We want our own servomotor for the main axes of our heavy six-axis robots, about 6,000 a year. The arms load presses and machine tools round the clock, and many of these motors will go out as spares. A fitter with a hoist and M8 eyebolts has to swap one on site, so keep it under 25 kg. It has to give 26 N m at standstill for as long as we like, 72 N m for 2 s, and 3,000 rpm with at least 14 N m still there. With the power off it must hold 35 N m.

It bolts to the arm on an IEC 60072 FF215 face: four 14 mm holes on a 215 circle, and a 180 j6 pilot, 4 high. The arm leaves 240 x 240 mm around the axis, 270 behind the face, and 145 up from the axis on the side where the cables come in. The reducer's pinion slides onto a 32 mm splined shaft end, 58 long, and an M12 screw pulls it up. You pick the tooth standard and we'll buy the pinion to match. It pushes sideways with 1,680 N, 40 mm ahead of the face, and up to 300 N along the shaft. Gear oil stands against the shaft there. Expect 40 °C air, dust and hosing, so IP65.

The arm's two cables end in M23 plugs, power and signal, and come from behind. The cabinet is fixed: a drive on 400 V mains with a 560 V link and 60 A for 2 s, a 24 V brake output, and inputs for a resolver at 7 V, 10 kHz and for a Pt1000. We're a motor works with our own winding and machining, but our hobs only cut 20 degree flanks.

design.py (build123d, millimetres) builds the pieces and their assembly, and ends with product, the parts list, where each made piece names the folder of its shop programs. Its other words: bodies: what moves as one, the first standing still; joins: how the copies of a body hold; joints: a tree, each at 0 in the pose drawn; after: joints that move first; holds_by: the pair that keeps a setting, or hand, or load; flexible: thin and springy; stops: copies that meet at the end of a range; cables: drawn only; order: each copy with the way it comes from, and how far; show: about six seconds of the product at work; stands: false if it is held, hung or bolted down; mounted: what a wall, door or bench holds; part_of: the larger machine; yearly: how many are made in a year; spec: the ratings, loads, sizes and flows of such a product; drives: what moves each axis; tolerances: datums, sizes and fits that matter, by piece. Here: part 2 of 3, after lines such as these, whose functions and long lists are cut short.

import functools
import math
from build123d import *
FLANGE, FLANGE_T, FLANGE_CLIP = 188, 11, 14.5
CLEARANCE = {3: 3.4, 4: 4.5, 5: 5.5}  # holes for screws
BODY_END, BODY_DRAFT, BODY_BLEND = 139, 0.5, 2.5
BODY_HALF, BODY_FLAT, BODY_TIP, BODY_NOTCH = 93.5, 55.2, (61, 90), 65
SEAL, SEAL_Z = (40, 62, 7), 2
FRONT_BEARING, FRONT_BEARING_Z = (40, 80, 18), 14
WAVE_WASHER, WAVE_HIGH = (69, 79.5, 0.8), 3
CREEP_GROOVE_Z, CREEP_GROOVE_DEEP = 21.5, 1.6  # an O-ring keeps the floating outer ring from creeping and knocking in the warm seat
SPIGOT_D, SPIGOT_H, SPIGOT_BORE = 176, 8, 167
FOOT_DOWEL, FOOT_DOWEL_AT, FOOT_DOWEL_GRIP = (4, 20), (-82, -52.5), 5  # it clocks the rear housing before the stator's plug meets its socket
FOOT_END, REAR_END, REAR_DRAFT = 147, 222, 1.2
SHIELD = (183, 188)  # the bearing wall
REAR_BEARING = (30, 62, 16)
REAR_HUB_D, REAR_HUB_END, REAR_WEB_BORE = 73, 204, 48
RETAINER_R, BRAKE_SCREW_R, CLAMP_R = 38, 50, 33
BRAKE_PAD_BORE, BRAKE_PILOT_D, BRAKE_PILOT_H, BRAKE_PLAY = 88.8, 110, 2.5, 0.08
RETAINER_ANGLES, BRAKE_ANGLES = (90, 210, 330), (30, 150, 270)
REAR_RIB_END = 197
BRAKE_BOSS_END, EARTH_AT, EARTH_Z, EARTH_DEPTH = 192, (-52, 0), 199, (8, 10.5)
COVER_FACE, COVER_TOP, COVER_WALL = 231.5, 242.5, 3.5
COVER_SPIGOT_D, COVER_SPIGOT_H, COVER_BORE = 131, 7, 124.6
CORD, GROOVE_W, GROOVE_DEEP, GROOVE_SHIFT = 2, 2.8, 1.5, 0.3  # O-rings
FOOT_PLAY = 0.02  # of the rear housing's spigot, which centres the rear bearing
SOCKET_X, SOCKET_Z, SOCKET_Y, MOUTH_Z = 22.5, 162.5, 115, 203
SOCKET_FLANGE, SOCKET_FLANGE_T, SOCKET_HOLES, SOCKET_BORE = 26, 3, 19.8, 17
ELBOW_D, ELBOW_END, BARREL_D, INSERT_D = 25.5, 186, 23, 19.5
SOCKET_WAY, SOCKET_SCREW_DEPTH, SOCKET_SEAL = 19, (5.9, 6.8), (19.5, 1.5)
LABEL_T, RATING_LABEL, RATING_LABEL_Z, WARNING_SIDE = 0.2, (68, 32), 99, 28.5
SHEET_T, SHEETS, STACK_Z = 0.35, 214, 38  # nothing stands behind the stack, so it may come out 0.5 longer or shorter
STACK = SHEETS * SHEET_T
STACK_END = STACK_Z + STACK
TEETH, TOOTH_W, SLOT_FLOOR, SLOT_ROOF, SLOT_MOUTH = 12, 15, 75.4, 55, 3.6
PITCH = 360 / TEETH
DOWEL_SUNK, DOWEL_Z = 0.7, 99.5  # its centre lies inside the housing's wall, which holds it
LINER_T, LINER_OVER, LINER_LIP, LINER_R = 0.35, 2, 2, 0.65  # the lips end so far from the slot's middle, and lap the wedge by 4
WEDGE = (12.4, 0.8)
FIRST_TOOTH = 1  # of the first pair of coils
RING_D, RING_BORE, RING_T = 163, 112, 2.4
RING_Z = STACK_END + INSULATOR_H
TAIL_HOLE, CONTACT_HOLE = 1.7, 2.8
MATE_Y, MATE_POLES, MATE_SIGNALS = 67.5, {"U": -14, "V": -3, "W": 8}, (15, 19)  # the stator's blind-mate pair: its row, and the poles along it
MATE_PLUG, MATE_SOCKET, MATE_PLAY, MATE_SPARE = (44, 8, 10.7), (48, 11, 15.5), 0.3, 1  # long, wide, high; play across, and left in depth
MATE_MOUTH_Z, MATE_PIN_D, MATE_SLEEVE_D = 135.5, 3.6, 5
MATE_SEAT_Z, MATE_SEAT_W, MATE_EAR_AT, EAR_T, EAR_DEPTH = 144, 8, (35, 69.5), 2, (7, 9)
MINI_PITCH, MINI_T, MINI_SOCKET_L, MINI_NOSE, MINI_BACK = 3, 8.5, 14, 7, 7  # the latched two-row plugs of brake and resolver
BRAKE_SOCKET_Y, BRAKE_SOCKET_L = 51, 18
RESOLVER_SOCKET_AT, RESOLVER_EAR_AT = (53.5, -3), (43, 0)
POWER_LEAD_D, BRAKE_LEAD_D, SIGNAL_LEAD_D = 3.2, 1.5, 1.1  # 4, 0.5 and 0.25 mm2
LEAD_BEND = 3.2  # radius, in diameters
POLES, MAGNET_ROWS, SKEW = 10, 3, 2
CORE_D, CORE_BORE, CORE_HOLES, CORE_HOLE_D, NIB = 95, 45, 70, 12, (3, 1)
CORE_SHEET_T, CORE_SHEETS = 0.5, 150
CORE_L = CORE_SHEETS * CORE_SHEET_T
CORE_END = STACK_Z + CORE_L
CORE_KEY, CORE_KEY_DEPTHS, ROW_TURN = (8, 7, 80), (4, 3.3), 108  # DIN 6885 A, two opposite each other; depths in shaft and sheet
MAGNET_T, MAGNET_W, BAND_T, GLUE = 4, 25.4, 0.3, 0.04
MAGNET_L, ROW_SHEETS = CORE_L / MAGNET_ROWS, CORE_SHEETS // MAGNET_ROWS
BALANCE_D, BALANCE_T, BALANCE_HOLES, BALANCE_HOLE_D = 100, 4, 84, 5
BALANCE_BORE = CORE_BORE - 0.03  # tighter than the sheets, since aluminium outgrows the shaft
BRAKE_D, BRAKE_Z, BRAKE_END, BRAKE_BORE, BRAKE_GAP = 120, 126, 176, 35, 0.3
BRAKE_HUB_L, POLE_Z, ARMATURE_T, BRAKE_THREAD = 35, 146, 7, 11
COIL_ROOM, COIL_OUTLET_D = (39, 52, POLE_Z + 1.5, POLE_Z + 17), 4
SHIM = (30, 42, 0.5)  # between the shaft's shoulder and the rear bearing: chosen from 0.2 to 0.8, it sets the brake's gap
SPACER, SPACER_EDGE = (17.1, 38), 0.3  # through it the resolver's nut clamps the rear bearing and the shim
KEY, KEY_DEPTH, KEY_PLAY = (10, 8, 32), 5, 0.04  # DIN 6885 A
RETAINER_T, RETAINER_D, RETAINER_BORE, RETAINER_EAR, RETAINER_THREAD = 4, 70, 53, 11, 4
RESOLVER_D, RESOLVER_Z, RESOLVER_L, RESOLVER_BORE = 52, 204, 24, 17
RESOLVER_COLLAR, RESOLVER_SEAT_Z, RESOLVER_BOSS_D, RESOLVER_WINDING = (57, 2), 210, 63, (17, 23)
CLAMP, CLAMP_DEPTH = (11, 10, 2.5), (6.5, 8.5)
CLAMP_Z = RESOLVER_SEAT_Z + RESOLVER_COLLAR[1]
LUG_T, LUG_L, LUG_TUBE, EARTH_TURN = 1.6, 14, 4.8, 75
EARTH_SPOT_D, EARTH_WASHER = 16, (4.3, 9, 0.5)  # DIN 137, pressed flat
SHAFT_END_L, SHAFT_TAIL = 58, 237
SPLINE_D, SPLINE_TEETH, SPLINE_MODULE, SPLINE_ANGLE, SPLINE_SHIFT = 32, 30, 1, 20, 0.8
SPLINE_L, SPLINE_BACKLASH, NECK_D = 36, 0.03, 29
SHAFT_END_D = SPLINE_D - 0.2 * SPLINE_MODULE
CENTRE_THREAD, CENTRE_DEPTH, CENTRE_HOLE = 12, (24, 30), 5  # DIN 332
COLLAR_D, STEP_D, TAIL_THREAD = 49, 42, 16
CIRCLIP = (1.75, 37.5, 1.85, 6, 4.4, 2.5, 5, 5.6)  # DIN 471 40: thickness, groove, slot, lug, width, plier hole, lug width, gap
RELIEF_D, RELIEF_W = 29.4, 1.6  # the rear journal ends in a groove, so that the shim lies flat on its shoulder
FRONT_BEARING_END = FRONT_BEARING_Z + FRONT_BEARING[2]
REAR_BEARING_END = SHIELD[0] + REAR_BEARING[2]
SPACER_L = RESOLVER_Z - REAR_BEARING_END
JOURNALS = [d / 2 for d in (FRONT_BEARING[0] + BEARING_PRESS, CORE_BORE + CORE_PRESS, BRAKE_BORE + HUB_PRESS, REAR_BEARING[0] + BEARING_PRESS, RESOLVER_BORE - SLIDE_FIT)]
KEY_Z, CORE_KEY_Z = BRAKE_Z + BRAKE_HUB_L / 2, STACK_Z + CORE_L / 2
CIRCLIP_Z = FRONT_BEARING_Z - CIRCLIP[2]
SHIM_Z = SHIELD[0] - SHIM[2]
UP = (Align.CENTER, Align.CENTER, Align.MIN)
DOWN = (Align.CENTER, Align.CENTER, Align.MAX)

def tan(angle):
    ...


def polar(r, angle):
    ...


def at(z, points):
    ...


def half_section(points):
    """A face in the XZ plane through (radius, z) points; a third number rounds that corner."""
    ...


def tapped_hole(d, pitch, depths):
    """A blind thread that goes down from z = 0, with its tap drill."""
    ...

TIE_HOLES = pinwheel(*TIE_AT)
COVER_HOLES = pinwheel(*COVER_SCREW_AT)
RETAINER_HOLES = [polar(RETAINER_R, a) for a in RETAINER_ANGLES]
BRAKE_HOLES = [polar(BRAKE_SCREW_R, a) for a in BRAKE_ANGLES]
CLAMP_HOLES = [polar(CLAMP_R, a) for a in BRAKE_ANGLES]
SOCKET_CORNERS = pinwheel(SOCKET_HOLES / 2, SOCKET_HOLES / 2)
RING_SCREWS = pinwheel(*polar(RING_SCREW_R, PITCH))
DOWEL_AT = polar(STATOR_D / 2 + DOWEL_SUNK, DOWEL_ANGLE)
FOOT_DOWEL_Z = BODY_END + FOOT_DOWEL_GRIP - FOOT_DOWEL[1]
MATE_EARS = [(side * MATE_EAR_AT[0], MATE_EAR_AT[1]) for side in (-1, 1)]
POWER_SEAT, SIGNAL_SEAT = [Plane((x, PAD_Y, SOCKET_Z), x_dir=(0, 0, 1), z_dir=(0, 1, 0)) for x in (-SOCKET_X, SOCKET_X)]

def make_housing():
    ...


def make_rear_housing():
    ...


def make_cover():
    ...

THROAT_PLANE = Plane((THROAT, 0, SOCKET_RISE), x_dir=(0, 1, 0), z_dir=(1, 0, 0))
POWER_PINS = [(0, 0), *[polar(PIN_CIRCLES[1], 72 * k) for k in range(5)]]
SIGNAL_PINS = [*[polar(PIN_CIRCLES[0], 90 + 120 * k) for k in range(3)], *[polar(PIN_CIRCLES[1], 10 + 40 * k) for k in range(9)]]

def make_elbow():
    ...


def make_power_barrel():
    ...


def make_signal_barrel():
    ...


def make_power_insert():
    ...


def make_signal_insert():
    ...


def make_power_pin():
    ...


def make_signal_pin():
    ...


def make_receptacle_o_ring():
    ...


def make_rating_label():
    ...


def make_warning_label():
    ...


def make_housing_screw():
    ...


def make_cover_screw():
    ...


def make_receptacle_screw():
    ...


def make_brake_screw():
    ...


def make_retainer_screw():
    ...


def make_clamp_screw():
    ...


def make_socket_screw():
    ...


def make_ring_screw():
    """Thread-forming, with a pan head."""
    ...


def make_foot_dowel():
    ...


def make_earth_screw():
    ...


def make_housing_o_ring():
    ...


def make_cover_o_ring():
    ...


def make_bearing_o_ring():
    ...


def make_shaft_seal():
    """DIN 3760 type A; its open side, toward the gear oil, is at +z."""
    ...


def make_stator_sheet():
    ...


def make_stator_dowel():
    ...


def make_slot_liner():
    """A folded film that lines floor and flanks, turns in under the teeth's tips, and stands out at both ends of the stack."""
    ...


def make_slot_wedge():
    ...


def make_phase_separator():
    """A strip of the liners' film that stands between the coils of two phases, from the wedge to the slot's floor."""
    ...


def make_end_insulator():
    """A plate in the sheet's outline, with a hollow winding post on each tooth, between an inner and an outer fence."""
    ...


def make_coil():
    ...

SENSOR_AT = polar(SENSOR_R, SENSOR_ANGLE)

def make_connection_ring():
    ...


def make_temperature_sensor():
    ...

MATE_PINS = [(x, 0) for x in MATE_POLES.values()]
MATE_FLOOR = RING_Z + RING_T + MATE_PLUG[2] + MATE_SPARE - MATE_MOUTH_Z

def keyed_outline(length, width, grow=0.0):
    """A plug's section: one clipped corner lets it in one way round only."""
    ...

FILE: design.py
def make_stator_plug():
    """It stands on the connection ring; the sensor's leads enter at the foot of its clipped end."""
    length, width, high = MATE_PLUG
    with BuildPart() as plug:
        extrude(keyed_outline(length, width), amount=high)
        chamfer(plug.faces().sort_by(Axis.Z)[-1].edges(), 0.6)
        with Locations(MATE_PINS):
            Cylinder(MATE_SLEEVE_D / 2, high, align=UP, mode=Mode.SUBTRACT)
        with Locations([(x, 0, high) for x in MATE_SIGNALS]):
            Cylinder(0.6, 6, align=DOWN, mode=Mode.SUBTRACT)
    return plug.part


def make_stator_contact():
    """A sprung sleeve on a solder tail."""
    r, bore, tail, high = MATE_SLEEVE_D / 2, MATE_PIN_D / 2, CONTACT_HOLE / 2 - 0.1, MATE_PLUG[2] - 1
    with BuildPart() as contact:
        revolve(half_section([(0, -RING_T), (tail, -RING_T), (tail, 0), (r, 0), (r, high), (bore + 0.5, high), (bore, high - 0.5), (bore, 2), (0, 2)]), Axis.Z)
    return contact.part


def make_stator_socket():
    """Its mouth is at z = 0, and its ears lie on the rear housing's seat."""
    length, width, high = MATE_SOCKET
    ears = [(x, y - MATE_Y) for x, y in MATE_EARS]
    with BuildPart() as socket:
        with BuildSketch():
            RectangleRounded(length, width, 1.5)
        extrude(amount=high)
        with BuildSketch(Plane.XY.offset(MATE_SEAT_Z - MATE_MOUTH_Z)):
            with Locations((0, ears[0][1])):
                SlotCenterToCenter(2 * MATE_EAR_AT[0], MATE_SEAT_W - 1)
            with Locations(ears):
                Circle(CLEARANCE[3] / 2, mode=Mode.SUBTRACT)
        extrude(amount=-EAR_T)
        extrude(keyed_outline(*MATE_PLUG[:2], MATE_PLAY), amount=MATE_FLOOR, mode=Mode.SUBTRACT)
        chamfer(socket.faces().sort_by(Axis.Z)[0].inner_wires()[0].edges(), 0.6)
        with Locations(MATE_PINS):
            Cylinder(MATE_SLEEVE_D / 2, high, align=UP, mode=Mode.SUBTRACT)
    return socket.part


def make_stator_pin():
    """A crimp pin, from its tip to the socket's back."""
    r, barrel, high = MATE_PIN_D / 2, MATE_SLEEVE_D / 2, MATE_SOCKET[2]
    with BuildPart() as part:
        revolve(half_section([(0, 1), (r, 1, 1), (r, MATE_FLOOR), (barrel, MATE_FLOOR), (barrel, high), (0, high)]), Axis.Z)
    return part.part


# The small pairs meet at z = 0, the socket below and the plug above, with the latch at +y. Their contacts are not drawn


def mini_poles(columns):
    return [((k - (columns - 1) / 2) * MINI_PITCH, side * MINI_PITCH / 2) for side in (-1, 1) for k in range(columns)]


def mini_width(columns):
    return columns * MINI_PITCH + 4


def mini_socket(columns, length):
    side = MINI_T / 2
    with BuildPart() as socket:
        Box(mini_width(columns), MINI_T, length, align=DOWN)
        extrude(keyed_outline(mini_width(columns) - 2, MINI_T - 2), amount=-MINI_NOSE, mode=Mode.SUBTRACT)
        with BuildSketch(Plane.YZ):  # the catch
            Polygon((side, -3.5), (side + 0.7, -3.5), (side + 0.7, -2.8), (side, -1), align=None)
        extrude(amount=1.5, both=True)
    return socket.part


def mini_plug(columns):
    side = MINI_T / 2
    with BuildPart() as plug:
        Box(mini_width(columns), MINI_T, MINI_BACK, align=UP)
        extrude(keyed_outline(mini_width(columns) - 2, MINI_T - 2, -0.1), amount=0.5 - MINI_NOSE)
        chamfer(plug.faces().sort_by(Axis.Z)[0].edges(), 0.4)
        with BuildSketch(Plane.YZ):  # the latch
            Polygon((side, MINI_BACK - 1.5), (side + 0.8, MINI_BACK - 1.5), (side + 0.8, -3.6), (side + 0.2, -3.6), (side + 0.2, -4.2), (side + 1, -5.6),
                    (side + 1.7, -5.6), (side + 1.7, MINI_BACK), (side, MINI_BACK), align=None)
        extrude(amount=1.5, both=True)
    return plug.part


def make_brake_socket():
    return mini_socket(1, BRAKE_SOCKET_L)


def make_brake_plug():
    return mini_plug(1)


def make_resolver_socket():
    """It lies on its -y side, with an ear for one screw."""
    ear = (RESOLVER_EAR_AT[0] - RESOLVER_SOCKET_AT[0], RESOLVER_SOCKET_AT[1] - RESOLVER_EAR_AT[1])
    with BuildPart() as socket:
        add(mini_socket(3, MINI_SOCKET_L))
        with BuildSketch(Plane.XZ.offset(MINI_T / 2)):
            with Locations(ear):
                Circle(3)
                Rectangle(-ear[0] - mini_width(3) / 2, 6, align=(Align.MIN, Align.CENTER))
                Circle(CLEARANCE[3] / 2, mode=Mode.SUBTRACT)
        extrude(amount=-EAR_T)
    return socket.part


def make_resolver_plug():
    return mini_plug(3)


# ---------------------------------------------------------------- rotor


def shaft_profile():
    """The turned outline as (radius, z), from the output end to the tail."""
    end, neck = SHAFT_END_D / 2, NECK_D / 2
    front, core, brake, rear, resolver = JOURNALS
    collar_end, core_end, nut = STACK_Z - BALANCE_T, CORE_END + BALANCE_T + 5, RESOLVER_Z + RESOLVER_L
    hub_end, shim, rear_end = BRAKE_Z + BRAKE_HUB_L, SHIM_Z, REAR_BEARING_END - 1
    return [
        (end - 2, -SHAFT_END_L), (end, 2 - SHAFT_END_L), (end, SPLINE_L - SHAFT_END_L - 1), (neck, SPLINE_L - SHAFT_END_L + 4), (neck, -2), (neck + 2, 0),
        (front - 1.6, 0), (front, 2), (front, FRONT_BEARING_END), (COLLAR_D / 2, FRONT_BEARING_END), (COLLAR_D / 2, collar_end), (core, collar_end),
        (core, core_end - 2), (core - 0.5, core_end), (STEP_D / 2, core_end), (STEP_D / 2, BRAKE_Z), (brake, BRAKE_Z),
        (brake, hub_end + 1), (BRAKE_BORE / 2 - 0.2, hub_end + 3), (BRAKE_BORE / 2 - 0.2, shim),
        (rear, shim), (rear, rear_end - 1), (rear - 0.5, rear_end), (resolver, rear_end),
        (resolver, nut - 4.5), (TAIL_THREAD / 2 - 0.8, nut - 3), (TAIL_THREAD / 2 - 0.8, nut - 1.3), (TAIL_THREAD / 2, nut - 0.5),
        (TAIL_THREAD / 2, SHAFT_TAIL - 0.8), (TAIL_THREAD / 2 - 0.8, SHAFT_TAIL)]


def spline_gap():
    """One involute gap of the output spline, about +x."""
    alpha, pitch = math.radians(SPLINE_ANGLE), SPLINE_MODULE * SPLINE_TEETH / 2
    base, root = pitch * math.cos(alpha), pitch + (SPLINE_SHIFT - 1.25) * SPLINE_MODULE
    width = math.pi / (2 * SPLINE_TEETH) - 2 * SPLINE_SHIFT * math.tan(alpha) / SPLINE_TEETH + SPLINE_BACKLASH / (2 * pitch)

    def flank(r, side):
        angle = math.acos(min(1, base / r))
        return polar(r, side * math.degrees(width + math.tan(angle) - angle - math.tan(alpha) + alpha))

    tip = SHAFT_END_D / 2 + 0.2
    with BuildSketch() as gap:
        with BuildLine():
            for side in (1, -1):
                ThreePointArc([flank(r, side) for r in (root, (root + tip) / 2, tip)])
            for r in (root, tip):
                Line(flank(r, 1), flank(r, -1))
        make_face()
    return gap.sketch


def make_shaft():
    with BuildPart() as shaft:
        revolve(half_section([(0, -SHAFT_END_L), *shaft_profile(), (CENTRE_HOLE / 2, SHAFT_TAIL), (0, SHAFT_TAIL - CENTRE_HOLE / 2 / tan(30))]), Axis.Z)
        with Locations((0, 0, CIRCLIP_Z)):
            add(tube(CIRCLIP[1], FRONT_BEARING[0] + 2, CIRCLIP[2]), mode=Mode.SUBTRACT)
        with Locations((0, 0, SHIM_Z)):
            add(tube(RELIEF_D, REAR_BEARING[0] + 2, RELIEF_W), mode=Mode.SUBTRACT)
        with BuildSketch(Plane.XY.offset(-SHAFT_END_L)):
            with PolarLocations(0, SPLINE_TEETH, 180 / SPLINE_TEETH):
                add(spline_gap())
        extrude(amount=SPLINE_L + 4, mode=Mode.SUBTRACT)
        with Locations(Plane((0, 0, -SHAFT_END_L), z_dir=(0, 0, -1))):
            add(tapped_hole(CENTRE_THREAD, 1.75, CENTRE_DEPTH), mode=Mode.SUBTRACT)
        for seat, (width, height, length) in ((KEY_SEAT, KEY), *[(seat, CORE_KEY) for seat in CORE_KEY_SEATS]):
            with BuildSketch(seat):
                SlotOverall(length, width)
            extrude(amount=height, mode=Mode.SUBTRACT)
    return shaft.part


KEY_SEAT = Plane((0, BRAKE_BORE / 2 - KEY_DEPTH, KEY_Z), x_dir=(0, 0, 1), z_dir=(0, 1, 0))
CORE_KEY_SEATS = [Plane((0, side * (CORE_BORE / 2 - CORE_KEY_DEPTHS[0]), CORE_KEY_Z), x_dir=(0, 0, 1), z_dir=(0, side, 0)) for side in (1, -1)]
ROW_ANGLES = [(k - 1) * (ROW_TURN + SKEW) for k in range(MAGNET_ROWS)]


def keyed_bore(bore, turns=(0,)):
    """A bore with two opposite keyways for each of the turns, which brings them onto the core's keys."""
    with BuildSketch() as hole:
        Circle(bore / 2)
        with Locations([Rot(0, 0, -turn) for turn in turns]):
            RectangleRounded(CORE_KEY[0] + KEY_PLAY, CORE_BORE + 2 * CORE_KEY_DEPTHS[1], 0.25)
    return hole.sketch


def make_rotor_sheet():
    """Nibs space the magnets, and the holes lie under the poles' middles. The keyways come in opposite pairs, so the sheet is in balance.

    The middle pack sits on the pair that stands alone, and the outer packs on its two neighbours, which gives the skew.
    """
    with BuildPart() as sheet:
        with BuildSketch():
            Circle(CORE_D / 2)
            with PolarLocations(CORE_D / 2, POLES, 180 / POLES):
                RectangleRounded(2 * NIB[1], NIB[0], 0.4)
            add(keyed_bore(CORE_BORE, ROW_ANGLES), mode=Mode.SUBTRACT)
            with PolarLocations(CORE_HOLES / 2, POLES):
                Circle(CORE_HOLE_D / 2, mode=Mode.SUBTRACT)
        extrude(amount=CORE_SHEET_T)
    return sheet.part


def make_magnet():
    with BuildPart() as magnet:
        with BuildSketch(Plane.XY.offset(GLUE)):
            Circle(CORE_D / 2 + MAGNET_T)
            Circle(CORE_D / 2 + GLUE, mode=Mode.SUBTRACT)
            Rectangle(CORE_D, MAGNET_W, align=(Align.MIN, Align.CENTER), mode=Mode.INTERSECT)
        extrude(amount=MAGNET_L - 2 * GLUE)
    return magnet.part


def tube(bore, d, length):
    with BuildPart() as part:
        Cylinder(d / 2, length, align=UP)
        Cylinder(bore / 2, length, align=UP, mode=Mode.SUBTRACT)
    return part.part


def make_band():
    return tube(CORE_D + 2 * MAGNET_T, CORE_D + 2 * (MAGNET_T + BAND_T), CORE_L)


BALANCE_PLACES = [polar(BALANCE_HOLES / 2, 30 * k) for k in range(12)]


def make_balance_ring():
    """The holes take the balancing weights; the lead-in is at z = 0."""
    with BuildPart() as ring:
        add(tube(BALANCE_BORE, BALANCE_D, BALANCE_T))
        chamfer(ring.faces().sort_by(Axis.Z)[0].inner_wires()[0].edges(), 0.4)
        extrude(keyed_bore(CORE_BORE - 1), amount=BALANCE_T, mode=Mode.SUBTRACT)
        with Locations(BALANCE_PLACES):
            Cylinder(BALANCE_HOLE_D / 2, BALANCE_T, align=UP, mode=Mode.SUBTRACT)
    return ring.part


def bearing_inner(bore, d, width):
    """The inner ring with nine balls and their cage."""
    h, middle = (d - bore) / 2, (bore + d) / 4
    with BuildPart() as ring:
        revolve(half_section([(bore / 2, 0, 1), (bore / 2 + 0.3 * h, 0), (bore / 2 + 0.3 * h, width), (bore / 2, width, 1)]), Axis.Z)
        with Locations((0, 0, width / 2 - 0.8)):
            add(tube(2 * middle - 3, 2 * middle + 3, 1.6))
        with Locations((0, 0, width / 2)):
            with PolarLocations(middle, 9, 20):
                Sphere(0.3 * h)
    return ring.part


def bearing_outer(bore, d, width):
    """The outer ring with its raceway and both seals."""
    h = (d - bore) / 2
    lip, land = bore / 2 + 0.3 * h + 0.05, d / 2 - 0.3 * h
    with BuildPart() as ring:
        revolve(half_section([(lip, 0.6), (land, 0.6), (land, 0), (d / 2, 0, 1), (d / 2, width, 1), (land, width), (land, width - 0.6), (lip, width - 0.6),
                              (lip, width - 1.8), (land, width - 1.8), (land, 1.8), (lip, 1.8)]), Axis.Z)
        with Locations((0, 0, width / 2)):
            Torus((bore + d) / 4, 0.3 * h + 0.04, mode=Mode.SUBTRACT)
    return ring.part


def make_front_inner_ring():
    return bearing_inner(*FRONT_BEARING)


def make_front_outer_ring():
    return bearing_outer(*FRONT_BEARING)


def make_rear_inner_ring():
    return bearing_inner(*REAR_BEARING)


def make_rear_outer_ring():
    return bearing_outer(*REAR_BEARING)


def make_wave_washer():
    """Three waves, drawn at its working height."""
    bore, d, t = WAVE_WASHER
    wave = (WAVE_HIGH - t) / 2
    rims = [Edge.make_spline([(*polar(r / 2, a), wave + polar(wave, 3 * a)[0]) for a in range(0, 360, 10)], periodic=True) for r in (bore, d)]
    with BuildPart() as washer:
        extrude(Face.make_surface_from_curves(*rims), amount=t, dir=(0, 0, 1))
    return washer.part


def make_front_circlip():
    t, groove, _, lug, width, hole, lug_w, gap = CIRCLIP
    inner, across = groove / 2, (gap + lug_w) / 2
    down = math.sqrt((inner + lug - hole) ** 2 - across**2)
    with BuildPart() as ring:
        with BuildSketch():
            with Locations((0, 0.2 * width)):
                Circle(inner + 0.8 * width)
            with Locations((-across, -0.6 * inner), (across, -0.6 * inner)):
                Rectangle(lug_w, inner + lug, align=(Align.CENTER, Align.MAX))
            Circle(inner + lug, mode=Mode.INTERSECT)
            Circle(inner, mode=Mode.SUBTRACT)
            Rectangle(gap, inner + 2 * lug, align=(Align.CENTER, Align.MAX), mode=Mode.SUBTRACT)
            with Locations((-across, -down), (across, -down)):
                Circle(hole / 2, mode=Mode.SUBTRACT)
        extrude(amount=t)
    return ring.part


def make_bearing_spacer():
    with BuildPart() as spacer:
        add(tube(*SPACER, SPACER_L))
        chamfer(spacer.edges().filter_by(GeomType.CIRCLE), SPACER_EDGE)
    return spacer.part


def make_retainer():
    with BuildPart() as retainer:
        with BuildSketch() as plate:
            Circle(RETAINER_D / 2)
            for angle in RETAINER_ANGLES:
                with Locations(Location(polar(RETAINER_R / 2, angle), angle)):
                    SlotCenterToCenter(RETAINER_R, RETAINER_EAR)
            fillet(plate.vertices().filter_by(lambda v: abs(math.hypot(v.X, v.Y) - RETAINER_D / 2) < 0.01), 3)
            Circle(RETAINER_BORE / 2, mode=Mode.SUBTRACT)
            with Locations(RETAINER_HOLES):
                Circle(RETAINER_THREAD / 2, mode=Mode.SUBTRACT)
        extrude(amount=RETAINER_T)
    return retainer.part


# ---------------------------------------------------------------- brake and resolver


def make_brake_body():
    """The field body: an inner and an outer pole round the coil, with the magnets behind it."""
    r, (a, b, _, deep) = BRAKE_D / 2, COIL_ROOM
    with BuildPart() as body:
        revolve(half_section([(28, POLE_Z + 3), (33, POLE_Z + 3), (33, POLE_Z), (a, POLE_Z), (a, deep), (b, deep), (b, POLE_Z), (r - 0.5, POLE_Z), (r, POLE_Z + 0.5),
                              (r, BRAKE_END - 8), (BRAKE_PILOT_D / 2, BRAKE_END - 7), (BRAKE_PILOT_D / 2, BRAKE_END - 0.5), (BRAKE_PILOT_D / 2 - 0.5, BRAKE_END),
                              (44, BRAKE_END), (44, BRAKE_END - 2), (28, BRAKE_END - 2)]), Axis.Z)
        add(make_brake_coil(), mode=Mode.SUBTRACT)
        with Locations(at(BRAKE_END, BRAKE_HOLES)):
            Cylinder(5 / 2, BRAKE_THREAD, align=DOWN, mode=Mode.SUBTRACT)
    return body.part


def make_brake_coil():
    """Potted, with the way of its two ends to the socket on the brake's back."""
    a, b, start, deep = COIL_ROOM
    with BuildPart() as coil:
        revolve(half_section([(a, start), (b, start), (b, deep), (a, deep)]), Axis.Z)
        with Locations((0, BRAKE_SOCKET_Y - 1.2, deep)):
            Cylinder(COIL_OUTLET_D / 2, BRAKE_END - deep, align=UP)
    return coil.part


HUB_FLANGE = POLE_Z - ARMATURE_T - BRAKE_GAP


def make_brake_hub():
    """The keyed hub with its flange and flat spring."""
    bore, end = BRAKE_BORE / 2, BRAKE_Z + BRAKE_HUB_L
    with BuildPart() as hub:
        revolve(half_section([(bore + 0.5, BRAKE_Z), (26, BRAKE_Z), (26, HUB_FLANGE - 6, 2), (50, HUB_FLANGE - 6), (50, HUB_FLANGE - 0.8), (53, HUB_FLANGE - 0.8),
                              (53, HUB_FLANGE), (26, HUB_FLANGE), (26, end), (bore, end), (bore, BRAKE_Z + 0.5)]), Axis.Z)
        with Locations((0, 0, BRAKE_Z)):
            Box(KEY[0] + KEY_PLAY, bore + 3.3, BRAKE_HUB_L, align=(Align.CENTER, Align.MIN, Align.MIN), mode=Mode.SUBTRACT)
        with Locations((0, 0, HUB_FLANGE - 6)):
            with PolarLocations(42, 3):  # rivet heads
                Cylinder(4, 1.5, align=DOWN)
            with PolarLocations(42, 3, 60):
                Cylinder(5, 5, align=UP, mode=Mode.SUBTRACT)
    return hub.part


def make_brake_armature():
    return tube(52.1, BRAKE_D - 2, ARMATURE_T)


def make_shim():
    return tube(*SHIM)


def parallel_key(width, height, length):
    with BuildPart() as key:
        with BuildSketch():
            SlotOverall(length, width)
        extrude(amount=height)
        chamfer(key.edges().filter_by(Plane.XY), 0.5)
    return key.part


def make_key():
    return parallel_key(*KEY)


def make_core_key():
    return parallel_key(*CORE_KEY)


def make_resolver_stator():
    r, (collar, high), seat = RESOLVER_D / 2, RESOLVER_COLLAR, RESOLVER_SEAT_Z - RESOLVER_Z
    with BuildPart() as stator:
        revolve(half_section([(23, 0), (r - 0.5, 0), (r, 0.5), (r, seat), (collar / 2, seat), (collar / 2, seat + high), (r, seat + high), (r, RESOLVER_L - 0.5),
                              (r - 0.5, RESOLVER_L), (23, RESOLVER_L), (23, RESOLVER_L - 5), (16.5, RESOLVER_L - 5), (16.5, 4), (23, 4)]), Axis.Z)
    return stator.part


def make_resolver_winding():
    """The laced end winding, from which the six leads leave."""
    inner, outer = RESOLVER_WINDING
    with BuildPart() as winding:
        revolve(half_section([(inner, 0), (outer, 0), (outer, 4, 1.5), (inner, 4, 1.5)]), Axis.Z)
    return winding.part


def make_resolver_rotor():
    r = 16.2
    with BuildPart() as rotor:
        revolve(half_section([(RESOLVER_BORE / 2 + 0.5, 0), (r, 0), (r, 2), (r - 1.5, 2), (r - 1.5, 7), (r, 7), (r, 9), (r - 2, 9), (r - 2, 12), (r, 12), (r, 19),
                              (r - 2, 19), (r - 2, RESOLVER_L), (RESOLVER_BORE / 2, RESOLVER_L), (RESOLVER_BORE / 2, 0.5)]), Axis.Z)
    return rotor.part


def make_resolver_nut():
    """ISO 4035, M16 x 1."""
    with BuildPart() as nut:
        with BuildSketch():
            RegularPolygon(12, 6, major_radius=False)
        extrude(amount=8)
        revolve(half_section([(TAIL_THREAD / 2, 0), (12, 0), (14, 1.2), (14, 6.8), (12, 8), (TAIL_THREAD / 2, 8)]), Axis.Z, mode=Mode.INTERSECT)
    return nut.part


def make_resolver_clamp():
    """Its nose, at -x, bears on the resolver's collar."""
    with BuildPart() as clamp:
        with BuildSketch():
            with Locations((RESOLVER_D / 2 + 0.5 - CLAMP_R, 0)):
                RectangleRounded(CLAMP[0], CLAMP[1], 1.5, align=(Align.MIN, Align.CENTER))
            Circle(CLEARANCE[3] / 2, mode=Mode.SUBTRACT)
        extrude(amount=CLAMP[2])
    return clamp.part


def make_earth_washer():
    return tube(*EARTH_WASHER)


def make_earth_lug():
    with BuildPart() as lug:
        with BuildSketch():
            Circle(4)
            Rectangle(4.1, 8, align=(Align.MIN, Align.CENTER))
            Circle(4.3 / 2, mode=Mode.SUBTRACT)
        extrude(amount=LUG_T)
        with BuildSketch(Plane.YZ.offset(4)):
            with Locations((0, LUG_T / 2)):
                RectangleRounded(8, LUG_T, 0.3)
        with BuildSketch(Plane.YZ.offset(LUG_L - 7)):
            with Locations((0, LUG_TUBE / 2)):
                RectangleRounded(LUG_TUBE, LUG_TUBE, LUG_TUBE / 2 - 0.02)
        loft()
        with Locations(Plane((LUG_L, 0, LUG_TUBE / 2), z_dir=(1, 0, 0))):
            Cylinder(LUG_TUBE / 2, 7, align=DOWN)
            Cylinder(POWER_LEAD_D / 2, 6.5, align=DOWN, mode=Mode.SUBTRACT)
    return lug.part


# ---------------------------------------------------------------- assembly

MOTOR = Plane((0, 0, FLANGE / 2), x_dir=(0, -1, 0), z_dir=(-1, 0, 0)).location
POWER, SIGNAL = [MOTOR * seat.location for seat in (POWER_SEAT, SIGNAL_SEAT)]
POWER_MOUTH, SIGNAL_MOUTH = POWER * THROAT_PLANE.location, SIGNAL * THROAT_PLANE.location
LABEL_SEAT = Plane((0, BODY_HALF - (RATING_LABEL_Z - FLANGE_T) * tan(BODY_DRAFT), RATING_LABEL_Z), x_dir=(0, -tan(BODY_DRAFT), 1), z_dir=(0, 1, tan(BODY_DRAFT)))


def along(z, x=0, y=0, turn=0):
    """A place in the motor's frame."""
    return MOTOR * Pos(x, y, z) * Rot(0, 0, turn)


def copies(piece, places):
    return [place * piece for place in places]


OVER = Rot(180, 0, 0)
ROWS_OF_MAGNETS = [(STACK_Z + k * MAGNET_L, angle) for k, angle in enumerate(ROW_ANGLES)]
TOOTH_ANGLES = [PITCH * k for k in range(TEETH)]
SHARED_SLOTS = [PITCH * (FIRST_TOOTH + 2 * k - 0.5) for k in range(TEETH // 2)]
SEPARATOR_SEAT = Plane((SLOT_ROOF + LINER_T + WEDGE[1], LINER_T / 2, STACK / 2), x_dir=(1, 0, 0), z_dir=(0, -1, 0)).location
EARTH = along(EARTH_Z, *EARTH_AT, EARTH_TURN)
STATOR_PLUG, STATOR_SOCKET = along(RING_Z + RING_T, 0, MATE_Y), along(MATE_MOUTH_Z, 0, MATE_Y)
BRAKE_PAIR = Plane((0, BRAKE_SOCKET_Y, BRAKE_END + BRAKE_SOCKET_L), x_dir=(0, -1, 0), z_dir=(0, 0, 1))
RESOLVER_PAIR = Plane((*RESOLVER_SOCKET_AT, REAR_RIB_END + MINI_T / 2), x_dir=(1, 0, 0), z_dir=(0, -1, 0))

if __name__ == "__main__":
    assembly = Compound(children=[
        MOTOR * make_housing(),  # Housing-1
        MOTOR * make_rear_housing(),  # Rear housing-1
        MOTOR * make_cover(),  # Cover-1
        *copies(make_housing_screw(), [along(FOOT_END, *p) for p in TIE_HOLES]),  # Housing screw
        *copies(make_cover_screw(), [along(COVER_FACE, *p) for p in COVER_HOLES]),  # Cover screw
        along(BODY_END - SPIGOT_H / 2 + GROOVE_SHIFT) * make_housing_o_ring(),  # Housing O-ring-1
        along(REAR_END - COVER_SPIGOT_H / 2 + GROOVE_SHIFT) * make_cover_o_ring(),  # Cover O-ring-1
        along(SEAL_Z + SEAL[2]) * OVER * make_shaft_seal(),  # Shaft seal-1
        *copies(make_stator_sheet(), [along(STACK_Z + k * SHEET_T) for k in range(SHEETS)]),  # Stator sheet
        along(DOWEL_Z, *DOWEL_AT) * make_stator_dowel(),  # Stator dowel-1
        along(FOOT_DOWEL_Z, *FOOT_DOWEL_AT) * make_foot_dowel(),  # Foot dowel-1
        *copies(make_end_insulator(), [along(STACK_Z) * OVER, along(STACK_END)]),  # End insulator
        *copies(make_slot_liner(), [along(STACK_Z, turn=a + PITCH / 2) for a in TOOTH_ANGLES]),  # Slot liner
        *copies(make_coil(), [along(STACK_Z, turn=a) for a in TOOTH_ANGLES]),  # Coil
        *copies(make_slot_wedge(), [along(STACK_Z, turn=a + PITCH / 2) * Pos(SLOT_ROOF + LINER_T, 0) for a in TOOTH_ANGLES]),  # Slot wedge
        *copies(make_phase_separator(), [along(STACK_Z, turn=a) * SEPARATOR_SEAT for a in SHARED_SLOTS]),  # Phase separator
        along(RING_Z) * make_connection_ring(),  # Connection ring-1
        *copies(make_ring_screw(), [along(RING_Z + RING_T, *p) for p in RING_SCREWS]),  # Ring screw
        STATOR_PLUG * make_stator_plug(),  # Stator plug-1
        *copies(make_stator_contact(), [STATOR_PLUG * Pos(p) for p in MATE_PINS]),  # Stator contact
        STATOR_SOCKET * make_stator_socket(),  # Stator socket-1
        *copies(make_stator_pin(), [STATOR_SOCKET * Pos(p) for p in MATE_PINS]),  # Stator pin
        *copies(make_socket_screw(), [along(MATE_SEAT_Z - EAR_T, *p) * OVER for p in MATE_EARS]),  # Socket screw
        along(RING_Z + RING_T, *SENSOR_AT) * make_temperature_sensor(),  # Temperature sensor-1
        MOTOR * make_shaft(),  # Shaft-1
        *copies(make_core_key(), [MOTOR * seat.location for seat in CORE_KEY_SEATS]),  # Core key
        *copies(make_rotor_sheet(), [along(z + k * CORE_SHEET_T, turn=a) for z, a in ROWS_OF_MAGNETS for k in range(ROW_SHEETS)]),  # Rotor sheet
        *copies(make_magnet(), [along(z, turn=a + k * 360 / POLES) for z, a in ROWS_OF_MAGNETS for k in range(POLES)]),  # Magnet
        along(STACK_Z) * make_band(),  # Band-1
        *copies(make_balance_ring(), [along(STACK_Z - BALANCE_T), along(CORE_END)]),  # Balance ring
        along(FRONT_BEARING_Z - WAVE_HIGH) * make_wave_washer(),  # Wave washer-1
        along(FRONT_BEARING_Z) * make_front_inner_ring(),  # Front inner ring-1
        along(FRONT_BEARING_Z) * make_front_outer_ring(),  # Front outer ring-1
        along(CREEP_GROOVE_Z + GROOVE_W / 2) * make_bearing_o_ring(),  # Bearing O-ring-1
        along(FRONT_BEARING_Z - CIRCLIP[0]) * make_front_circlip(),  # Front circlip-1
        along(SHIM_Z) * make_shim(),  # Shim-1
        MOTOR * KEY_SEAT.location * make_key(),  # Key-1
        MOTOR * make_brake_hub(),  # Brake hub-1
        along(POLE_Z - ARMATURE_T) * make_brake_armature(),  # Brake armature-1
        MOTOR * make_brake_body(),  # Brake body-1
        MOTOR * make_brake_coil(),  # Brake coil-1
        MOTOR * BRAKE_PAIR.location * make_brake_socket(),  # Brake socket-1
        MOTOR * BRAKE_PAIR.location * make_brake_plug(),  # Brake plug-1
        *copies(make_brake_screw(), [along(BRAKE_BOSS_END, *p) for p in BRAKE_HOLES]),  # Brake screw

        along(SHIELD[0] - RETAINER_T) * make_retainer(),  # Retainer-1
        *copies(make_retainer_screw(), [along(REAR_HUB_END, *p) for p in RETAINER_HOLES]),  # Retainer screw
        along(SHIELD[0]) * make_rear_inner_ring(),  # Rear inner ring-1
        along(SHIELD[0]) * make_rear_outer_ring(),  # Rear outer ring-1
        along(REAR_BEARING_END) * make_bearing_spacer(),  # Bearing spacer-1
        along(RESOLVER_Z) * make_resolver_stator(),  # Resolver stator-1
        along(RESOLVER_Z + RESOLVER_L - 5) * make_resolver_winding(),  # Resolver winding-1
        along(RESOLVER_Z) * make_resolver_rotor(),  # Resolver rotor-1
        along(RESOLVER_Z + RESOLVER_L) * make_resolver_nut(),  # Resolver nut-1
        *copies(make_resolver_clamp(), [along(CLAMP_Z, *p, a) for p, a in zip(CLAMP_HOLES, BRAKE_ANGLES)]),  # Resolver clamp
        *copies(make_clamp_screw(), [along(CLAMP_Z + CLAMP[2], *p) for p in CLAMP_HOLES]),  # Clamp screw
        MOTOR * RESOLVER_PAIR.location * make_resolver_socket(),  # Resolver socket-1
        MOTOR * RESOLVER_PAIR.location * make_resolver_plug(),  # Resolver plug-1
        along(REAR_RIB_END + EAR_T, *RESOLVER_EAR_AT) * make_socket_screw(),  # Socket screw-3
        EARTH * make_earth_lug(),  # Earth lug-1
        EARTH * Pos(0, 0, LUG_T) * make_earth_washer(),  # Earth washer-1
        EARTH * Pos(0, 0, LUG_T + EARTH_WASHER[2]) * make_earth_screw(),  # Earth screw-1
        *copies(make_receptacle_o_ring(), [s * Pos(0, 0, 0.39 * SOCKET_SEAL[1]) for s in (POWER, SIGNAL)]),  # Receptacle O-ring
        POWER * make_elbow(),  # Power elbow-1
        POWER_MOUTH * make_power_barrel(),  # Power barrel-1
        POWER_MOUTH * make_power_insert(),  # Power insert-1
        *copies(make_power_pin(), [POWER_MOUTH * Pos(p) for p in POWER_PINS]),  # Power pin
        SIGNAL * make_elbow(),  # Signal elbow-1
        SIGNAL_MOUTH * make_signal_barrel(),  # Signal barrel-1
        SIGNAL_MOUTH * make_signal_insert(),  # Signal insert-1
        *copies(make_signal_pin(), [SIGNAL_MOUTH * Pos(p) for p in SIGNAL_PINS]),  # Signal pin
        *copies(make_receptacle_screw(), [s * Pos(*p, SOCKET_FLANGE_T) for s in (POWER, SIGNAL) for p in SOCKET_CORNERS]),  # Receptacle screw
        MOTOR * LABEL_SEAT.location * make_rating_label(),  # Rating label-1
        along(COVER_TOP) * make_warning_label(),  # Warning label-1
    ])


def names(piece, count):
    return [f"{piece}-{k + 1}" for k in range(count)]


def point(place, *p):
    return list((place * Pos(*p)).position)


def thread(d, pitch, start, end, male=False):
    return {"male": male, "d": d, "pitch": pitch, "from": list(start), "to": list(end)}


def put(items, way=None, travel=0, **how):
    step = {"put": [items] if isinstance(items, str) else items, **how}
    return {**step, "from": way, "travel": travel} if way else step


FRONT, REAR, ABOVE, BELOW = [1, 0, 0], [-1, 0, 0], [0, 0, 1], [0, 0, -1]
AXIS_AT = point(MOTOR, 0, 0, 0)
STALL_TORQUE, PEAK_TORQUE = 26, 72
FOOT_FACE, COAXIAL = [0, -SPIGOT_D / 2 - 2, BODY_END], 0.025
SPIGOT_SEAT_AT = [SPIGOT_D / 2, 0, BODY_END - SPIGOT_H / 2]
SPIGOT_LANDS = [[(SPIGOT_D - FOOT_PLAY) / 2, 0, z] for z in (BODY_END - SPIGOT_H + 2, BODY_END - 1)]  # on both sides of the O-ring
BLACK = "#1c1c1e paint"
BRAKE = "permanent-magnet holding brake 41 N m, 24 V 1 A, bore 35, 120 x 50"
RESOLVER = "brushless resolver size 21, 2 poles, 7 V 10 kHz, bore 17"
MATE_PLUG_NAME = "blind-mate board plug, keyed, 3 poles 630 V 60 A and 2 signal poles, 180 C"
MATE_SOCKET_NAME = "blind-mate panel socket, keyed, 3 poles 630 V 60 A and 2 signal poles, 180 C"
POWER_SOCKET = "M23 angled power receptacle, rotatable, 6 pins, 630 V 30 A"
SIGNAL_SOCKET = "M23 angled signal receptacle, rotatable, 12 pins, 160 V 7 A"
BEARING_6208 = "deep groove ball bearing 6208-2RS C3, 40 x 80 x 18, FKM seals, high-temperature grease"
BEARING_6206 = "deep groove ball bearing 6206-2RS C3, 30 x 62 x 16, FKM seals, high-temperature grease"
STATOR_SHEETS, ROTOR_SHEETS, MAGNETS = names("Stator sheet", SHEETS), names("Rotor sheet", CORE_SHEETS), names("Magnet", POLES * MAGNET_ROWS)
COILS, LINERS, WEDGES = names("Coil", TEETH), names("Slot liner", TEETH), names("Slot wedge", TEETH)
SEPARATORS, CONTACTS = names("Phase separator", len(SHARED_SLOTS)), names("Stator contact", len(MATE_PINS))
PACKS = [ROTOR_SHEETS[k * ROW_SHEETS:(k + 1) * ROW_SHEETS] for k in range(MAGNET_ROWS)]
POWER_PARTS = ["Power elbow-1", "Power barrel-1", "Power insert-1", *names("Power pin", len(POWER_PINS))]
SIGNAL_PARTS = ["Signal elbow-1", "Signal barrel-1", "Signal insert-1", *names("Signal pin", len(SIGNAL_PINS))]


def receptacle_screws(seat, before):
    """Each comes down beside the elbow and slides in over its hole; those under the elbow take a ball-end key."""
    def way(*p):
        return list(Vector(point(seat, *p)) - seat.position)

    return [put(screw, path=[way(0, 0, 8.5), way(*Vector(x, y) * (0.65 if x > 0 else 0.15)), way(0, 0, 40)])
            for screw, (x, y) in zip(names("Receptacle screw", 8)[before:], SOCKET_CORNERS)]


def lead(d, colour, *corners):
    """A wire that runs straight between corners of the motor's frame, and takes each in a round bend."""
    corners = [Vector(point(MOTOR, *p)) for p in corners]
    ways = [(b - a).normalized() for a, b in zip(corners, corners[1:])]
    through = [(corners[0], ways[0])]
    for corner, into, out in zip(corners[1:], ways, ways[1:]):
        angle = into.get_angle(out)
        reach, steps = LEAD_BEND * d * tan(angle / 2), math.ceil(angle / 25)
        bend = Edge.make_tangent_arc(corner - into * reach, into, corner + out * reach)
        through += [(bend @ (k / steps), bend % (k / steps)) for k in range(steps + 1)]
    through.append((corners[-1], ways[-1]))
    return {"d": d, "finish": f"{colour} plastic", "through": [["frame", list(p), list(way)] for p, way in through]}


def bundle(route, places):
    """For each place (dx, dy, dz) beside the route's start, the corners of a wire that keeps that place along it."""
    route = [Vector(p) for p in route]
    ways = [(b - a).normalized() for a, b in zip(route, route[1:])]
    wires = [[route[0] + place] for place in places]
    for corner, into, out in zip(route[1:], ways, [*ways[1:], ways[-1]]):
        for wire in wires:
            wire.append(wire[-1] + into * (corner - wire[-1]).dot(into + out) / into.dot(into + out))
    return wires


def from_pin(x, pin_at):
    """From a pin's crimp barrel to its corner in the elbow."""
    u, v = pin_at
    return [(x + u, SOCKET_Y + v, ELBOW_END - 3), (x + u, SOCKET_Y + v, SOCKET_Z - v)]


def into_socket(x):
    return [(x, MATE_Y, SOCKET_Z), (x, MATE_Y, MATE_MOUTH_Z + MATE_SOCKET[2])]


def at_lug(reach):
    return Vector(*EARTH_AT, EARTH_Z + LUG_TUBE / 2) + polar(LUG_L + reach, EARTH_TURN)


def pair_backs(pair, columns, z):
    """The middle of a small plug's or socket's back, and its poles' places beside it."""
    middle = pair.from_local_coords((0, 0, z))
    return middle, [pair.from_local_coords((*pole, z)) - middle for pole in mini_poles(columns)]


# The leads' corners in chamber, crescent and resolver room
PHASE_WAYS = [(-25, 86, 161), (-18, 79, 161), (-22, 78, 167)]
EARTH_WAY = [(-27, 74, 166), (-27, 51, 181), (-39, 31, 199), at_lug(6), at_lug(0)]
BRAKE_BACK, BRAKE_PLACES = pair_backs(BRAKE_PAIR, 1, MINI_BACK)
BRAKE_WIRES = bundle([BRAKE_BACK, BRAKE_BACK + (0, 0, 7), BRAKE_BACK + (-12, 0, 7), (-20, 54, 181), (-22, 62, 170), (-SOCKET_X, SOCKET_Y, SOCKET_Z)], BRAKE_PLACES)
FEED_BACK, FEED_PLACES = pair_backs(RESOLVER_PAIR, 3, -MINI_SOCKET_L)
FEED_WIRES = bundle([FEED_BACK, FEED_BACK + (0, 3, 0), (42, 29, 200), (18, 53, 180), (20, 73, 167), (SOCKET_X, SOCKET_Y, SOCKET_Z)], FEED_PLACES)
RESOLVER_BACK, RESOLVER_PLACES = pair_backs(RESOLVER_PAIR, 3, MINI_BACK)
WINDING_TOP = Vector(0, -sum(RESOLVER_WINDING) / 2, RESOLVER_Z + RESOLVER_L - 1)
RESOLVER_WIRES = bundle([RESOLVER_BACK, *[(RESOLVER_BACK.X, WINDING_TOP.Y, RESOLVER_BACK.Z + rise) for rise in (0, 9)],
                         *[WINDING_TOP + (x, 0, 7) for x in (24, 0)], WINDING_TOP], RESOLVER_PLACES)
SENSOR_HEAD, PLUG_FOOT = Vector(*SENSOR_AT, RING_Z + RING_T + 1), Vector(MATE_PLUG[0] / 2, MATE_Y - 2, RING_Z + RING_T + 1.5)
SENSOR_WIRES = bundle([SENSOR_HEAD, SENSOR_HEAD + (0, 0, 5), PLUG_FOOT + (14, -8, 0), PLUG_FOOT + (3, 0, 0), PLUG_FOOT], [(side, side, 0) for side in (-0.6, 0.6)])
RESOLVER_COLOURS = ("red", "yellow", "orange", "black", "blue", "#7a3fa0")

product = {
    "name": "Robot axis servomotor, 26 N m, with brake and resolver",
    "yearly": 6000,
    "part_of": "six-axis industrial robot",
    "stands": False,
    "mounted": ["Housing-1"],
    "pieces": {
        "Housing": {"folder": "housing", "material": "aluminium A356", "finish": BLACK},
        "Rear housing": {"folder": "rear_housing", "material": "aluminium A356", "finish": BLACK},
        "Cover": {"folder": "cover", "material": "aluminium A380", "finish": BLACK},
        "Stator sheet": {"folder": "stator_sheet", "material": "electrical steel M270-35A", "finish": "steel"},
        "End insulator": {"folder": "end_insulator", "material": "PPS-GF40", "finish": "#c9b48a plastic"},
        "Slot liner": {"folder": "slot_liner", "material": "PET", "finish": "white plastic", "flexible": True},
        "Phase separator": {"folder": "phase_separator", "material": "PET", "finish": "white plastic", "flexible": True},
        "Coil": {"folder": "coil", "material": "copper", "finish": "copper"},
        "Slot wedge": {"folder": "slot_wedge", "material": "phenolic laminate", "finish": "#8a5a2b plastic"},
        "Connection ring": {"folder": "connection_ring", "material": "FR4", "finish": "green plastic"},
        "Shaft": {"folder": "shaft", "material": "alloy steel 42CrMo4", "finish": "bright steel"},
        "Rotor sheet": {"folder": "rotor_sheet", "material": "electrical steel M400-50A", "finish": "steel"},
        "Balance ring": {"folder": "balance_ring", "material": "aluminium 5052-H32", "finish": "aluminium"},
        "Bearing spacer": {"folder": "bearing_spacer", "material": "free-cutting steel 11SMnPb30", "finish": "bright steel"},
        "Retainer": {"folder": "retainer", "material": "structural steel S355", "finish": "zinc steel"},
        "Resolver clamp": {"folder": "resolver_clamp", "material": "structural steel S355", "finish": "zinc steel"},
        "Rating label": {"folder": "rating_label", "material": "PET", "finish": "#b4b6b8 plastic"},
        "Warning label": {"folder": "warning_label", "material": "PET", "finish": "#e3bd28 plastic"},
        "Magnet": {"bought": "sintered NdFeB arc magnet N38UH, 25.4 x 25 x 4, R 51.5", "material": "neodymium magnet", "finish": "nickel", "grams": 19.2},
        "Band": {"bought": "glass-fibre banding tape, epoxy prepreg, 0.3 wound", "material": "glass fibre", "finish": "#d9d6b8 plastic", "grams": 14},
        "Temperature sensor": {"bought": "Pt1000 winding temperature sensor in a sleeve, 5.5 x 20", "material": "epoxy", "finish": "white plastic", "grams": 2},
        "Front inner ring": {"bought": BEARING_6208, "material": "bearing steel 100Cr6", "finish": "bright steel", "grams": 200},
        "Front outer ring": {"bought": BEARING_6208, "material": "bearing steel 100Cr6", "finish": "bright steel", "grams": 170},
        "Rear inner ring": {"bought": BEARING_6206, "material": "bearing steel 100Cr6", "finish": "bright steel", "grams": 105},
        "Rear outer ring": {"bought": BEARING_6206, "material": "bearing steel 100Cr6", "finish": "bright steel", "grams": 95},
        "Wave washer": {"bought": "wave spring washer for bearing 6208, 79.5 x 69 x 0.8, free height 6.5, 180 N", "material": "spring steel", "finish": "bright steel", "grams": 7.7},
        "Front circlip": {"bought": "shaft circlip DIN 471 40 x 1.75, groove 37.5 x 1.85", "material": "spring steel", "finish": "blackened steel", "grams": 6, "flexible": True},
        "Shim": {"bought": "shim ring 30 x 42 x 0.5, steel, DIN 988", "material": "steel", "finish": "steel", "grams": 2.7},
        "Key": {"bought": "parallel key DIN6885 A 10 x 8 x 32, steel C45", "material": "steel C45", "finish": "bright steel", "grams": 18.5},
        "Core key": {"bought": "parallel key DIN6885 A 8 x 7 x 80, steel C45", "material": "steel C45", "finish": "bright steel", "grams": 34},
        "Stator dowel": {"bought": "ISO2338 4x30"},
        "Foot dowel": {"bought": "ISO2338 4x20"},
        "Stator plug": {"bought": MATE_PLUG_NAME, "material": "PPS-GF40", "finish": "black plastic", "grams": 5},
        "Stator contact": {"bought": MATE_PLUG_NAME, "material": "brass", "finish": "silver", "grams": 1.1},
        "Stator socket": {"bought": MATE_SOCKET_NAME, "material": "PPS-GF40", "finish": "black plastic", "grams": 8},
        "Stator pin": {"bought": MATE_SOCKET_NAME, "material": "brass", "finish": "silver", "grams": 1.6},
        "Brake plug": {"bought": "latching crimp plug, keyed, 2 poles, pitch 3, 5 A, 125 C", "material": "PA6", "finish": "white plastic", "grams": 0.8},
        "Resolver plug": {"bought": "latching crimp plug, keyed, 6 poles, pitch 3, 5 A, 125 C", "material": "PA6", "finish": "white plastic", "grams": 1.6},
        "Resolver socket": {"bought": "crimp socket with a screw ear, keyed, 6 poles, pitch 3, 5 A, 125 C", "material": "PA6", "finish": "white plastic", "grams": 1.6},
        "Brake body": {"bought": BRAKE, "material": "steel", "finish": "zinc steel", "grams": 1400,
                       "threads": [thread(5, 0.8, (*p, BRAKE_END), (*p, BRAKE_END - BRAKE_THREAD)) for p in BRAKE_HOLES]},
        "Brake coil": {"bought": BRAKE, "material": "copper, potted", "finish": "copper", "grams": 340},
        "Brake socket": {"bought": BRAKE, "material": "PA6", "finish": "white plastic", "grams": 1.2},
        "Brake hub": {"bought": BRAKE, "material": "steel", "finish": "blackened steel", "grams": 580},
        "Brake armature": {"bought": BRAKE, "material": "steel", "finish": "bright steel", "grams": 480},
        "Resolver stator": {"bought": RESOLVER, "material": "steel", "finish": "aluminium", "grams": 130},
        "Resolver winding": {"bought": RESOLVER, "material": "copper", "finish": "copper", "grams": 20},
        "Resolver rotor": {"bought": RESOLVER, "material": "steel", "finish": "steel", "grams": 85},
        "Resolver nut": {"bought": "ISO4035 M16x1"},
        "Shaft seal": {"bought": "rotary shaft seal 40 x 62 x 7, type A, FKM", "material": "rubber FKM", "finish": "#5a3826 rubber", "grams": 27},
        "Housing O-ring": {"bought": "ORING 168x2", "material": "rubber FKM", "finish": "black rubber"},
        "Cover O-ring": {"bought": "ORING 128x2", "material": "rubber FKM", "finish": "black rubber"},
        "Bearing O-ring": {"bought": "ORING 79x2", "material": "rubber FKM", "finish": "black rubber"},
        "Receptacle O-ring": {"bought": "ORING 19.5x1.5", "material": "rubber FKM", "finish": "black rubber"},
        "Power elbow": {"bought": POWER_SOCKET, "material": "zinc", "finish": BLACK, "grams": 75},
        "Power barrel": {"bought": POWER_SOCKET, "material": "brass", "finish": "nickel", "grams": 15},
        "Power insert": {"bought": POWER_SOCKET, "material": "PBT-GF30 V0", "finish": "#6e1a1a plastic", "grams": 4},
        "Power pin": {"bought": POWER_SOCKET, "material": "brass", "finish": "gold", "grams": 0.6},
        "Signal elbow": {"bought": SIGNAL_SOCKET, "material": "zinc", "finish": BLACK, "grams": 75},
        "Signal barrel": {"bought": SIGNAL_SOCKET, "material": "brass", "finish": "nickel", "grams": 16},
        "Signal insert": {"bought": SIGNAL_SOCKET, "material": "PBT-GF30 V0", "finish": "#b9bc9c plastic", "grams": 3},
        "Signal pin": {"bought": SIGNAL_SOCKET, "material": "brass", "finish": "gold", "grams": 0.13},
        "Earth lug": {"bought": "bare ring terminal 4 mm2, M4", "material": "copper, tinned", "finish": "tin", "grams": 1.4},
        "Housing screw": {"bought": "ISO4762 M5x20", "finish": "blackened steel"},
        "Cover screw": {"bought": "ISO7045 M4x16", "finish": "blackened steel"},
        "Receptacle screw": {"bought": "ISO4762 M3x8", "finish": "blackened steel"},
        "Brake screw": {"bought": "ISO4762 M5x25"},
        "Socket screw": {"bought": "ISO4762 M3x8"},
        "Ring screw": {"bought": "TAPPING 2.2x8"},
        "Retainer screw": {"bought": "ISO4762 M4x25"},
        "Clamp screw": {"bought": "ISO4762 M3x8"},
        "Earth washer": {"bought": "DIN137 M4"},
        "Earth screw": {"bought": "ISO4762 M4x8"},
    },
    "bodies": {
        "frame": ["Housing-1"],
        "rotor": ["Shaft-1", *ROTOR_SHEETS, *MAGNETS, "Band-1", *names("Balance ring", 2), "Front inner ring-1", "Rear inner ring-1", "Front circlip-1",
                  "Shim-1", "Bearing spacer-1", "Key-1", *names("Core key", 2), "Brake hub-1", "Resolver rotor-1", "Resolver nut-1"],
        "armature": ["Brake armature-1"],
    },
    "joins": [
        *[[sheet, "Housing-1", "press"] for sheet in STATOR_SHEETS],
        # The sheets of the stator, and of each of the rotor's three packs, are baked together with their bonding varnish.
        *[[a, b, "glue"] for stack in (STATOR_SHEETS, *PACKS) for a, b in zip(stack, stack[1:])],
        *[[copy, "Shaft-1", "press"] for copy in (*ROTOR_SHEETS, *names("Balance ring", 2), "Brake hub-1", "Front inner ring-1", "Rear inner ring-1")],
        ["Foot dowel-1", "Rear housing-1", "press"],
        *[[magnet, PACKS[k // POLES][ROW_SHEETS // 2], "glue"] for k, magnet in enumerate(MAGNETS)],
        *[["Band-1", magnet, "glue"] for magnet in MAGNETS],
        # Impregnating resin bonds insulators, liners, wedges, separators, coils and sensor into one block; it is not drawn
        ["End insulator-1", STATOR_SHEETS[0], "glue"],
        ["End insulator-2", STATOR_SHEETS[-1], "glue"],
        *[[copy, STATOR_SHEETS[SHEETS // 2], "glue"] for copy in LINERS],
        *[[wedge, liner, "glue"] for wedge, liner in zip(WEDGES, LINERS)],
        *[[separator, WEDGES[FIRST_TOOTH + 2 * k - 1], "glue"] for k, separator in enumerate(SEPARATORS)],
        *[[coil, "End insulator-2", "linked"] for coil in COILS],
        *[[copy, "Connection ring-1", "solder"] for copy in (*COILS, *CONTACTS)],
        ["Brake plug-1", "Brake socket-1", "snap"],
        ["Resolver plug-1", "Resolver socket-1", "snap"],
        ["Temperature sensor-1", "Connection ring-1", "glue"],
        ["Shaft seal-1", "Housing-1", "press"],
        ["Rating label-1", "Housing-1", "glue"],
        ["Warning label-1", "Cover-1", "glue"],
    ],
    "joints": [
        {"name": "shaft", "type": "hinge", "on": "frame", "moves": "rotor", "at": AXIS_AT, "axis": FRONT, "after": {"brake": BRAKE_GAP}},
        # The brake's own magnets hold the armature on the poles; its coil lets go, and its flat spring lifts it.
        {"name": "brake", "type": "slide", "on": "rotor", "moves": "armature", "at": point(MOTOR, 0, 0, POLE_Z), "axis": FRONT, "range": [0, BRAKE_GAP],
         "holds_by": ["Brake armature-1", "Brake body-1"]},
    ],
    "stops": [
        {"joint": "brake", "at": 0, "between": ["Brake armature-1", "Brake body-1"]},
        {"joint": "brake", "at": BRAKE_GAP, "between": ["Brake armature-1", "Brake hub-1"]},
    ],
    # Rated is the torque at stall, with 205 W in the copper. At 3000 rpm iron, magnets, seal and bearings lose some 240 W, and 16 N m last.
    "drives": [{"joint": "shaft", "by": [STATOR_SHEETS[SHEETS // 2], MAGNETS[POLES]], "rated": STALL_TORQUE, "peak": PEAK_TORQUE, "speed": 18000, "brake": True}],
    # Phases: the arm's inverter, 560 V link, 21 A at stall and 60 A peak; three power pins, 4 mm2 to the blind-mate pair, the connection ring, the coils in star.
    # The peak lasts 2 s at most, in which leads, ring and the receptacle's 30 A contacts warm by some 20 K at most; the inverter's I2t limit holds the mean to 21 A.
    # The fuses are the inverter's, and it trips on overcurrent and on the Pt1000; the motor has none of its own.
    # Earth: the middle power pin, 4 mm2 to the lug on the rear housing.
    # Brake: the controller's brake output with its varistor, 24 V 1 A; two power pins, and the plug on the brake's back. The stop circuit drops it and cuts the inverter.
    # Resolver: the arm's resolver converter, 7 V 10 kHz 50 mA; six signal pins for excitation, sine and cosine, and the plug beside the resolver.
    # Pt1000: the same converter's temperature input, 1 mA; two signal pins, and the fine poles of the blind-mate pair.
    # The leads are sleeved and tied where they pass pad and crescent; sleeves and ties are not drawn
    "cables": [
        *[lead(POWER_LEAD_D, colour, *from_pin(-SOCKET_X, POWER_PINS[k]), way, *into_socket(x))
          for colour, k, way, x in zip(("black", "brown", "grey"), (3, 2, 1), PHASE_WAYS, MATE_POLES.values())],
        lead(POWER_LEAD_D, "#9bbf2a", *from_pin(-SOCKET_X, POWER_PINS[0]), *EARTH_WAY),
        *[lead(BRAKE_LEAD_D, colour, *from_pin(-SOCKET_X, POWER_PINS[k]), *wire[-2::-1]) for colour, k, wire in zip(("red", "blue"), (5, 4), BRAKE_WIRES)],
        *[lead(SIGNAL_LEAD_D, colour, *from_pin(SOCKET_X, SIGNAL_PINS[k]), *wire[-2::-1])
          for colour, k, wire in zip(RESOLVER_COLOURS, (0, 2, 3, 7, 1, 10), FEED_WIRES)],
        *[lead(SIGNAL_LEAD_D, colour, *wire) for colour, wire in zip(RESOLVER_COLOURS, RESOLVER_WIRES)],
        *[lead(SIGNAL_LEAD_D, "white", *from_pin(SOCKET_X, SIGNAL_PINS[k]), *into_socket(x)) for k, x in zip((6, 5), MATE_SIGNALS)],
        *[lead(SIGNAL_LEAD_D, "white", *wire) for wire in SENSOR_WIRES],
    ],
    "order": [
        {"group": "stator", "steps": [
            put(STATOR_SHEETS[0]),
            *[put(sheet, REAR, 5) for sheet in STATOR_SHEETS[1:]],
            put(LINERS, REAR, 85),
            put("End insulator-1", FRONT, 10),
            put("End insulator-2", REAR, 10),
            put(COILS, in_place="wound"),
            put(WEDGES, REAR, 100),
            put(SEPARATORS, REAR, 105),
            put("Connection ring-1", REAR, 10),
            put(names("Ring screw", 4), REAR, 12),  # 0.2 N m
            put(["Stator plug-1", *CONTACTS], REAR, 10),
            put("Temperature sensor-1", REAR, 25),
        ]},
        # Each pack is baked to height in a fixture, and gets its magnets, not yet magnetised, before it goes on the shaft.
        *[{"group": f"pack {k + 1}", "steps": [put(pack[0]), *[put(sheet, REAR, 5) for sheet in pack[1:]], put(MAGNETS[k * POLES:(k + 1) * POLES], REAR, 30)]}
          for k, pack in enumerate(PACKS)],
